We want a ladybug pull toy for the nursery range, for children from 12 months. They'll tow it over hard indoor floors by a cord, standing up, but they'll also grab its back and push, and lean on it with up to 250 N. It has to follow a light tug, under 1 N, and lean 25 degrees sideways without going over. I'd like a soft ring when it's tugged or bumped, and no clatter or scratches on the floor. The body is to be one plain warm colour, so the shape and the feelers must say "ladybug" without any printing.

Without the cord, keep it within 180 mm long, 80 mm wide and 110 mm high, and under 400 g. It'll be chewed, and wiped with a damp cloth. We sell in Europe, so it must pass the toy standard for under-threes: a 90 N pull on anything a child can grip, 0.34 N m of twist, drops from 850 mm, and nothing coming loose that fits the 31.7 mm small-parts cylinder. The cord has to stay under the standard's 800 mm.

Plan on 10,000 a year, in batches. We're an ordinary wooden-toy works with CNC and hand-fed woodworking machines, presses, a sewing room and a finishing line. The usual trade suppliers do our moulded, metal, rubber and textile parts.

---

**What a one-year-old does to it**

Towing is the gentle case. The hard ones are a 250 N lean on the back, a 90 N pull on a wheel, feeler or cord, a 0.34 N m twist on a wheel, and the drop. Anything small inside must stay inside, so every closure counts as a safety part.

**A slab with wheels outside**

The shape has to read without print, so the side view does the work: a round head, a high domed back and a notch between them. A thick upright slab gives that view and a back to grip. The dome tops out at 96 mm, about 52 mm above the wheels, which leaves room for a hand.

The slab is 36 mm thick, laminated from two 18 mm boards. With these wheels, the 80 mm limit would allow 47 mm. The body weighs about 234 g of the toy's 355 g, so at 47 mm it would weigh 306 g and the toy, with longer axles, about 435 g, which is too heavy.

Solid beech would stand damp too, but it leaves short grain at the neck. MDF would need less work before painting, but it swells wherever the seal is broken. Teeth will break it, and the plugs that shut in the bell are glued to that wood. So I choose waterproof-glued birch plywood, with edges, bores and pockets sealed. Its edges and faces are filled and sanded until no grain shows through the paint. The slab is routed from both sides, so the outline is all tangent arcs and one straight belly, with a 5 mm neck radius for the cutter and one 5 mm round-over.

**Standing steady under a heavy head**

The axles are 66 mm apart under the back. A front axle under the head would resist nodding better, but its bore would run through the space I need for the cord's anchor. I estimate the centre of mass at 25 mm behind the front axle and 39 mm up. The tyres run 27 mm either side of the middle, or 26 mm with the side play taken up, so the toy leans atan(26/39), about 34 degrees, before it falls.

The cord leaves the chin 12 mm above the floor. Even with the wheels jammed, a level pull would need 3.5 N x 25 / 12 = 7.3 N to nod the toy, twice its weight, so the tyres would skid first.

**Wheels with nothing to pull off**

Wheels turning on fixed pins need a through bore and a cap or screw head outside, which is one more small part to hold at 90 N. Instead, each pair of wheels is glued to an axle that turns in the body. The wheels' outer faces stay unbroken.

The axle is 8 mm stainless steel rod, bought cut to 61 mm, with roughened ends set in epoxy. It sits 11.5 mm deep in each wheel, with about 10.5 mm glued. That is 264 mm² of glue, so a 90 N pull gives 0.34 MPa, and the twist gives 340 / (264 x 4) = 0.32 MPa. A 6 mm rod would see 2.4 times the stress in twist and in bending.

For the lean, I put all 250 N on one axle and 13 mm off the middle, where the back's round-over starts. At the end of the side play one tyre is 10 mm out from the body and carries 250 x 39 / 54 = 181 N: 181 N x 10 mm / 50.3 mm³ = 36 MPa. A 90 N pull at the tyre, 22 mm off centre, gives about 40 MPa in bending. Stainless steel starts to bend at roughly 200 MPa.

Beech dowel would carry both, but it breaks at roughly 100 MPa, which about 500 N on one tyre would bring. The 850 mm drop brings 0.355 x 9.81 x 0.85 = 3.0 J, which 500 N would need 6 mm to stop, and the tyre stands only 0.75 mm proud. Steel bends where beech snaps, so it is worth the 44 g that it adds.

The body bore is 8.6 mm, a plain bearing with 0.6 mm of play, sealed and waxed. At a friction coefficient of 0.3 the drag at the tyre is 0.3 x 3.5 x 4 / 22 = 0.19 N.

The axle bottoms in both wheels, so its length sets the side play: 1 mm a side, 2 mm in all. The boards' tolerance, the paint and a damp season can use most of it; 2% swelling of 36 mm alone is 0.7 mm. A 16 mm hub, 0.5 mm high, takes the side thrust and keeps the rim off the paint.

The wheels are turned from beech rod, with bore, groove and rim in one chucking so that they run true.

**A quiet tread that stays on**

Bare beech clatters, and a flat band glued round the rim offers an edge to pick at. A bought 34 x 3 mm polyurethane ring stretches into a round groove 2.05 mm deep and stands 0.75 mm proud. More than half its section is buried, and it is bonded all round. Silicone would take no common glue.

**Feelers too big to swallow**

Wooden pegs would poke. Two separate felt feelers would each fit the small-parts cylinder if pulled out. So both are one fork, die-cut from 6 mm needle felt, 34.3 mm across at its narrowest against the cylinder's 31.7 mm. The stems curve out by 33 degrees; at 28 the fork would clear the cylinder by only 0.5 mm, and felt can vary by that much. Its root is glued 12 mm deep in a slot across the neck. A 90 N pull on one 7 x 6 mm stem is 2.1 MPa, so I specify felt of 5 MPa or more.

**Anchoring the cord and hiding the bell**

A screw eye would put metal at the child's face and rely on thread in the plywood's edge. The 5 mm cotton cord instead passes through a 6 mm hole to a glued 15 mm knot in a pocket under the head. About 18 mm of wood lies in front of that knot. A second knot outside stops the cord sliding in.

For the ring I use a bought 14 mm pellet bell, loose in a belly pocket with 3 mm of room all round, since a clamped shell is dead. Sealing it between the boards would muffle it.

The two pockets are alike, 20 mm across and 32 mm deep. The same 24 mm beech plug, turned and drilled, shuts each one. It seats on a shoulder and is glued over about 525 mm², so 90 N gives 0.17 MPa. Two 4.5 mm holes let out sound and damp.

**Assembly**

1. With the painted body upside down, drop in the bell.
2. Thread the cord, fetch its tip out of the pocket, tie and glue the inner knot, draw it in and tie the outer one.
3. Glue in both plugs, then the feelers.
4. Fit and bond the tyres.
5. Glue one wheel to each axle, pass the axle through the body, wipe the bore's wax off its free end with solvent and glue on the other wheel.

**Check against the brief**

- Size: met, 160 x 69 x 96 mm.
- Mass: 355 g calculated, with the plywood at 680 kg/m³. At 750 kg/m³ it would be 379 g, and the filler and paint come on top, so a finished sample is to be weighed.
- Sideways lean: met by calculation, about 34 degrees.
- Tow under 1 N: 0.19 N from the bearings; the whole toy is to be tested.
- 250 N lean: the axle holds by calculation, at 36 MPa; the tyres and the body's bores are to be tested. The back reaches 31 mm behind the rear axle, and a lean there tips the toy backward. That stays open: the rear axle must move back.
- 90 N pulls and 0.34 N m twist: the sums for the axles and felt leave margin. The wheels' glue has it for a straight pull and the twist only: 90 N at the tyre also prises the wheel with 90 N x 22 mm = 2.0 N m, which has to be worked out for the glue and the beech round it. All these, the tyres' bond, the cord's knot and the body's bores are to be tested on glued samples.
- 850 mm drop: to be tested. One tyre can take about 1000 N before the axle reaches 200 MPa and starts to bend, and a drop may exceed that: 1000 N would need 3 mm to stop the fall's 3.0 J, and the tyre stands only 0.75 mm proud. The beech wheels, their glue and the body's bores must take the same blow. So a tread that stands prouder, or a thicker axle, has to be worked out before release.
- Small parts: the fork clears the cylinder by 2.6 mm, against the 0.5 mm that felt can vary. The bell and both plugs would fit it, so they rely on the plugs' glue.
- Cord: met, 450 mm free. From the chin it reaches a hand 350 mm up with the toy about 300 mm away. It is longer than the 220 mm advised in Australia for under 18 months.
- Soft ring: to be tested. Tugs and bumps ring the bell; steady rolling on a smooth floor is silent.
- Quiet, scratch-free rolling: to be tested.
- Chewing and wiping: the finishes are water-based and saliva-resistant; to be tested. Teeth will still break the seal and let damp into the plywood, whose glue is waterproof; the plugs' hold in a chewed and wetted body is to be tested too.
- One plain warm colour: met, terracotta paint.
- Reads as a ladybug: to be judged on a painted sample.
- 10,000 a year: not shown yet. Every piece suits batch work, but the hours per toy, with four turned wheels and two plugs in each, must be set against the works' capacity.

Three more weak spots remain. The chin clears the floor by about 4 mm, so rugs will catch it. Pressing on top of the head with about 2.7 N nods the toy onto its chin. And the belly leaves only 4.3 mm of plywood under the rear bore, thinning to nothing at the bore's mouths, where the round-over meets it. The body's weight bears on the other side of the bore, but a downward pull on a rear wheel loads this lip, so the pull test must include it. The belly must first be lowered there, to carry the lip out to the mouths.

design.py (build123d, millimetres) builds the pieces and their assembly, and ends with product, the parts list, where each made piece names the folder of its shop programs. Its other words: bodies: what moves as one, the first standing still; joins: how the copies of a body hold; joints: a tree, each at 0 in the pose drawn; rattles: tumbles in a closed room; rolls: how it runs on the floor; cables: drawn only; order: each copy with the way it comes from, and how far; show: about six seconds of the product at work; along: threaded on before the wire is fixed; in_place: wound, tied or threaded where it sits; carries: the load of its use; yearly: how many are made in a year; spec: the ratings, loads, sizes and flows of such a product.

FILE: design.py
"""Wooden ladybird pull toy: a painted slab on two wheel sets, with felt antennae, a bell and a cord."""
from math import radians, tan

from build123d import *


# Body: tangent arcs run from each end of the straight belly to the neck
BODY_T, BODY_EDGE_R = 36, 5  # the stock is two 18 mm boards of waterproof-glued birch plywood, laminated
BELLY_FRONT, BELLY_L, BELLY_RISE = (-71, 0, 4.5), 114, 5
HEAD_ARCS = [(19, 45), (29, 55), (26, 60)]  # radius, sweep
BACK_ARCS = [(24, 85), (54, 35), (63, 75)]
NECK, NECK_R = (-54, 56), 5

# Running gear
WHEELBASE = 66
WHEEL_D, WHEEL_T, WHEEL_EDGE_R = 43, 15, 3.5
TYRE_D, TYRE_CORD = 44.5, 2.8  # as fitted
TYRE_FREE_BORE, TYRE_FREE_CORD = 34, 3  # metric O-ring 34 x 3 in soft clear polyurethane, stretched by an eighth
AXLE_D, AXLE_BORE_D = 8, 8.6  # stainless steel rod in a sealed running bore
HUB_D, HUB_H = 16, 0.5  # takes the side thrust and keeps the rim off the paint
SEAT_DEPTH, SEAT_POINT = 11.5, 140  # the axle bottoms in both wheels; the drill's point takes spare glue
GLUE_PLAY, GLUE_TRAP_D = 0.1, 10  # the countersink leads the axle in and keeps glue out of the bearing
END_PLAY = 1  # each side, for the boards' tolerance, paint and swelling; set by the axle's length

# Antennae: one fork of dense polyester needle felt (5 MPa or more), larger than the small-parts cylinder
FELT_T = 6  # not 5, since a thinner cutter for its slot can't reach down past the back
STEM_W, KNOB_D, FELT_R = 7, 10, 1  # as seen from the front
STEM_STRAIGHT, STEM_R, STEM_SWEEP = 6, 25, 33  # the stems curve outward, which makes the fork 34.3 mm at its narrowest
ANTENNA_X, ANTENNA_Z, ANTENNA_LEAN = -57, 57.5, 7
ROOT_W, ROOT_TIP_W, ROOT_L = 24, 19, 12  # the root tapers to lead it in
ROOT_SLOT_L = 26  # across the neck and as wide as the felt; its round ends let air and glue out

# Cord
CORD_D, KNOT_D, KNOT_OUT, KNOT_SLANT = 5, 8, 6.5, 25
CHIN, CORD_RISE = (-88, 0, 12), 30
CORD_HOLE_D, CORD_HOLE_L, CORD_MOUTH_D = 6, 29, 8  # to the middle of the knot pocket
STOPPER_D = 15  # glued double overhand knot inside the head
CORD_L = 450  # free length, to reach a standing child's hand (EN 71-1 allows 800)
CORD_LAY = [(-104, -1, 210), (-113, -28, 280), (-98, -45, 335), (-68, -55, 340), (-55, -70, 270), (-70, -81, 170),
            (-98, -63, 138), (-123, -51, 180), (-139, -66, 270), (-123, -91, 310), (-91, -112, 345), (-52, -120, 345),
            (-35, -138, 270), (-54, -152, 180), (-118, -152, 185)]  # x, y, heading

# Two like pockets in the belly, each shut by a flush plug: one for the cord's knot, one for the bell
KNOT_POCKET_AT, BELL_POCKET_AT = 10, 72  # along the belly
POCKET_D, POCKET_DEPTH = 20, 32
PLUG_D, PLUG_T, PLUG_CHAMFER = 24, 8, 0.5
VENTS, VENT_D, VENT_R = 2, 4.5, 6.5  # let sound and damp out and no finger in; the bell cannot cover them
BELL_D, BELL_SLIT = 14, 1  # pellet bell without an eye, rung by tugs and bumps

AXLE_XS, AXLE_Z = (-WHEELBASE / 2, WHEELBASE / 2), TYRE_D / 2
HUB_Y = BODY_T / 2 + END_PLAY
WHEEL_L = HUB_H + WHEEL_T
AXLE_L = 2 * (HUB_Y + SEAT_DEPTH)
SEAT_D = AXLE_D + GLUE_PLAY
SEAT_TIP = SEAT_DEPTH + SEAT_D / 2 / tan(radians(SEAT_POINT / 2))
GROOVE_D, GROOVE_Z = TYRE_D - 2 * TYRE_CORD, HUB_H + WHEEL_T / 2
SIDES = (-1, 1)
BASED = (Align.CENTER, Align.CENTER, Align.MIN)

# Places on the body; the z axis of the pockets points into the wood, that of the others out of it
BELLY = Location(BELLY_FRONT, (0, -BELLY_RISE, 0))
KNOT_POCKET = BELLY * Pos(KNOT_POCKET_AT, 0, 0)
BELL_POCKET = BELLY * Pos(BELL_POCKET_AT, 0, 0)
CORD_HOLE = Location(CHIN, (0, -90 - CORD_RISE, 0))
ROOT_SLOT = Location((ANTENNA_X, 0, ANTENNA_Z), (0, ANTENNA_LEAN, 90))


def body_outline():
    """The side view, with the height along y."""
    with BuildSketch() as outline:
        with BuildLine():
            belly = PolarLine(BELLY_FRONT[::2], BELLY_L, BELLY_RISE)
            for end, turn, arcs in ((0, -1, HEAD_ARCS), (1, 1, BACK_ARCS)):
                point, heading = belly @ end, (belly % end) * turn
                for radius, sweep_angle in arcs:
                    arc = JernArc(point, heading, radius, turn * sweep_angle)
                    point, heading = arc @ 1, arc % 1
                TangentArc(point, NECK, tangent=heading)
        make_face()
        fillet(outline.vertices().sort_by_distance(NECK)[0], NECK_R)
    return outline.face()


def make_body():
    with BuildPart() as body:
        extrude(Plane.XZ * body_outline(), amount=BODY_T / 2, both=True)
        fillet([edge for face in body.faces().filter_by(Axis.Y) for edge in face.edges()], BODY_EDGE_R)
        with Locations(*[Location((x, 0, AXLE_Z), (90, 0, 0)) for x in AXLE_XS]):
            Hole(AXLE_BORE_D / 2)
        with Locations(KNOT_POCKET, BELL_POCKET):
            Cylinder(PLUG_D / 2, PLUG_T, align=BASED, mode=Mode.SUBTRACT)
            Cylinder(POCKET_D / 2, POCKET_DEPTH, align=BASED, mode=Mode.SUBTRACT)
        with Locations(CORD_HOLE):
            CounterSinkHole(CORD_HOLE_D / 2, CORD_MOUTH_D / 2, CORD_HOLE_L, counter_sink_angle=90)
        with BuildSketch(Plane(ROOT_SLOT)):
            SlotOverall(ROOT_SLOT_L, FELT_T)
        extrude(amount=ROOT_L, both=True, mode=Mode.SUBTRACT)
    return body.part


def make_wheel():
    """The hub's face lies on z = 0."""
    with BuildPart() as wheel:
        with BuildSketch(Plane.XZ) as section:
            with Locations((0, HUB_H)):
                Rectangle(WHEEL_D / 2, WHEEL_T, align=Align.MIN)
            fillet(section.vertices().group_by(Axis.X)[-1], WHEEL_EDGE_R)
            Polygon((0, 0), (HUB_D / 2, 0), (HUB_D / 2 + HUB_H, HUB_H), (0, HUB_H), align=None)
            Polygon((0, 0), (GLUE_TRAP_D / 2, 0), (SEAT_D / 2, (GLUE_TRAP_D - SEAT_D) / 2), (SEAT_D / 2, SEAT_DEPTH), (0, SEAT_TIP),
                    align=None, mode=Mode.SUBTRACT)
            with Locations((TYRE_D / 2, GROOVE_Z)):
                SlotOverall(2 * TYRE_CORD, TYRE_CORD, mode=Mode.SUBTRACT)
        revolve(axis=Axis.Z)
    return wheel.part


def make_axle():
    with BuildPart() as axle:
        Cylinder(AXLE_D / 2, AXLE_L)
    return axle.part


def antenna_outline():
    """The fork leaves the body at the origin."""
    with BuildSketch() as outline:
        with BuildLine():
            stem = JernArc(((ROOT_W - STEM_W) / 2, STEM_STRAIGHT), (0, 1), STEM_R, -STEM_SWEEP)
        trace(line_width=STEM_W)
        with Locations(stem @ 1):
            Circle(KNOB_D / 2)
        fillet(outline.vertices().sort_by(Axis.Y)[2:4], FELT_R)
        Polygon((0, -ROOT_L), (ROOT_TIP_W / 2, -ROOT_L), (ROOT_W / 2, 0), (ROOT_W / 2, STEM_STRAIGHT), (0, STEM_STRAIGHT), align=None)
        mirror(about=Plane.YZ)
        with Locations((0, STEM_STRAIGHT)):
            Circle(ROOT_W / 2 - STEM_W, mode=Mode.SUBTRACT)
        fillet(outline.vertices().group_by(Axis.Y)[0], FELT_R)
    return outline.face()


def make_antenna():
    with BuildPart() as antenna:
        extrude(antenna_outline(), amount=FELT_T / 2, both=True)
    return antenna.part


def make_bell_plug():
    """The outer face lies on z = 0."""
    with BuildPart() as plug:
        Cylinder((PLUG_D - GLUE_PLAY) / 2, PLUG_T, align=BASED)
        chamfer(plug.edges().filter_by(GeomType.CIRCLE), PLUG_CHAMFER)
        with PolarLocations(VENT_R, VENTS):
            Hole(VENT_D / 2)
    return plug.part


def make_tyre():
    with BuildPart() as tyre:
        Torus((TYRE_D - TYRE_CORD) / 2, TYRE_CORD / 2)
    return tyre.part


def make_bell():
    """The outside of a bought bell, with its crossed sound slits."""
    with BuildPart() as bell:
        Sphere(BELL_D / 2)
        with Locations((0, 0, BELL_D / 4)), PolarLocations(0, 2, angular_range=180):
            Box(BELL_D, BELL_SLIT, BELL_D / 2, align=BASED, mode=Mode.SUBTRACT)
    return bell.part


def make_cord_end():
    """The cord where it leaves the chin at z = 0, with a knot on either side."""
    with BuildPart() as cord:
        with Locations((0, 0, -CORD_HOLE_L - STOPPER_D / 2)):
            Cylinder(CORD_D / 2, STOPPER_D / 2 + CORD_HOLE_L + KNOT_OUT + KNOT_D / 2, align=BASED)
        for z, size, turns, slant in ((KNOT_OUT, KNOT_D, (-0.5, 0.5), KNOT_SLANT), (-CORD_HOLE_L, STOPPER_D, (-1, 0, 1), 0)):
            with Locations(*[(0, 0, z + turn * size / 3) for turn in turns]):  # a knot is a row of tight turns
                Torus(size * 0.28, size * 0.22, rotation=(0, slant, 0))
    return cord.part


def across(x, y, side):
    """A place on an axle, with its z axis pointing outward."""
    return Location((x, side * y, AXLE_Z), (-90 * side, 0, 0))


if __name__ == "__main__":
    wheel, tyre, axle, plug = make_wheel(), make_tyre(), make_axle(), make_bell_plug()
    assembly = Compound(children=[
        Location() * make_body(),  # Body-1
        *[across(x, HUB_Y, side) * wheel for x in AXLE_XS for side in SIDES],  # Wheel
        *[across(x, HUB_Y + GROOVE_Z, side) * tyre for x in AXLE_XS for side in SIDES],  # Tyre
        *[across(x, 0, 1) * axle for x in AXLE_XS],  # Axle
        ROOT_SLOT * Rot(90, 0, 0) * make_antenna(),  # Antenna-1
        BELL_POCKET * plug,  # Bell plug-1
        KNOT_POCKET * plug,  # Knot plug-1
        BELL_POCKET * Pos(0, 0, PLUG_T + BELL_D / 2) * make_bell(),  # Bell-1
        CORD_HOLE * make_cord_end(),  # Cord end-1
    ])

UP_BELLY, OUT_CORD, UP_ROOT = (Plane(place).z_dir for place in (BELLY, CORD_HOLE, ROOT_SLOT))
CORD_FINISH = "#ebe4da fabric"

product = {
    "name": "Ladybird pull toy",
    "yearly": 10000,
    "pieces": {
        "Body": {"folder": "body", "material": "plywood", "finish": "#d27d5a paint"},
        "Wheel": {"folder": "wheel", "material": "beech", "finish": "beech"},
        "Axle": {"bought": f"stainless steel rod {AXLE_D} mm, cut to {AXLE_L:g} mm, ends roughened", "material": "steel", "finish": "steel"},
        "Antenna": {"folder": "antenna", "material": "felt", "finish": "black felt"},
        "Bell plug": {"folder": "bell_plug", "material": "beech", "finish": "beech"},
        "Knot plug": {"folder": "bell_plug", "material": "beech", "finish": "beech"},
        "Tyre": {"bought": f"polyurethane tread ring {TYRE_FREE_BORE} x {TYRE_FREE_CORD}", "material": "TPU",
                 "finish": "#d9c8c4 rubber"},  # translucent
        "Bell": {"bought": f"pellet bell {BELL_D} mm, without eye", "material": "steel", "finish": "nickel", "grams": 2, "rattles": True},
        "Cord end": {"bought": f"braided cotton cord {CORD_D} mm, knotted, {CORD_L} mm free", "material": "cotton", "finish": CORD_FINISH},
    },
    "bodies": {
        "body": ["Body-1"],  # the bell counts with it, though it lies loose
        "front wheels": ["Axle-1", "Wheel-1", "Wheel-2", "Tyre-1", "Tyre-2"],
        "rear wheels": ["Axle-2", "Wheel-3", "Wheel-4", "Tyre-3", "Tyre-4"],
    },
    "joins": [
        *[[f"Wheel-{n}", f"Axle-{(n + 1) // 2}", "glue"] for n in (1, 2, 3, 4)],  # epoxy
        *[[f"Tyre-{n}", f"Wheel-{n}", "glue"] for n in (1, 2, 3, 4)],  # bonded all round with cyanoacrylate
        # Polyurethane glue takes on the sealed plywood
        ["Antenna-1", "Body-1", "glue"],  # the slot's ends round the root's corners, which are drawn as cut
        ["Bell plug-1", "Body-1", "glue"],
        ["Knot plug-1", "Body-1", "glue"],
        ["Cord end-1", "Body-1", "tie"],  # not wound round: a knot at each end of the hole holds it
    ],
    # The axles are drawn in the middle of their bores; in use the body sinks onto them by half the play
    "joints": [{"name": f"{end} axle", "type": "hinge", "on": "body", "moves": f"{end} wheels", "at": [x, 0, AXLE_Z], "axis": [0, 1, 0]}
               for end, x in zip(("front", "rear"), AXLE_XS)],
    "rolls": {"along": [-1, 0, 0], "wheels": [["front axle", "Tyre-1"], ["rear axle", "Tyre-3"]]},
    # The free length and the knotted end are one cord
    "cables": [{"d": CORD_D, "finish": CORD_FINISH, "through": [
        ["body", Vector(CHIN) + OUT_CORD * KNOT_OUT, OUT_CORD],
        *[["body", [x, y, CORD_D / 2], Vector(1, 0, 0).rotate(Axis.Z, heading)] for x, y, heading in CORD_LAY]]}],
    "order": [
        {"put": ["Body-1"]},
        {"put": ["Bell-1"], "from": -UP_BELLY, "travel": 40},
        {"put": ["Cord end-1"], "in_place": "tied"},  # its stiffened tip is fetched out of the pocket with tweezers
        {"put": ["Bell plug-1", "Knot plug-1"], "from": -UP_BELLY, "travel": 20},
        {"put": ["Antenna-1"], "from": UP_ROOT, "travel": 20},
        *[{"group": f"wheel {n}", "steps": [{"put": [f"Wheel-{n}"]}, {"put": [f"Tyre-{n}"], "from": [0, side, 0], "travel": 15}]}
          for n, side in enumerate(SIDES * 2, 1)],
        *[step for axle_no, near, far in ((1, 1, 2), (2, 3, 4)) for step in (
            {"group": f"wheel set {axle_no}", "steps": [
                {"put": [f"@wheel {far}"]},
                {"put": [f"Axle-{axle_no}"], "from": [0, -1, 0], "travel": 20}]},
            {"put": [f"@wheel set {axle_no}"], "from": [0, 1, 0], "travel": 60},
            {"put": [f"@wheel {near}"], "from": [0, -1, 0], "travel": 20})],
    ],
    "carries": [{"on": ["Body-1"], "newtons": 250}],  # a child leaning on its back
    "show": [{"move": {"roll": 200}, "seconds": 3}, {"move": {"roll": 0}, "seconds": 3}],
    "spec": {"size": [160, 2 * (HUB_Y + WHEEL_L), 96], "grams": 355, "loads": [  # the pull and torque tests for toys under three years
        {"on": "Wheel-1", "newtons": 90, "way": [0, -1, 0]},
        {"on": "Wheel-1", "newtons": 90, "way": [0, 1, 0], "at": [AXLE_XS[0], -HUB_Y - WHEEL_L, AXLE_Z - WHEEL_D / 2 + WHEEL_EDGE_R]},
        {"joint": "front axle", "newton_metres": 0.34},
        {"on": "Tyre-1", "newtons": 90, "way": [0, -1, 0]},
        {"on": "Bell plug-1", "newtons": 90, "way": -UP_BELLY},
        {"on": "Knot plug-1", "newtons": 90, "way": -UP_BELLY},
        {"on": "Antenna-1", "newtons": 90, "way": UP_ROOT},
        {"on": "Cord end-1", "newtons": 90, "way": OUT_CORD}]},
}
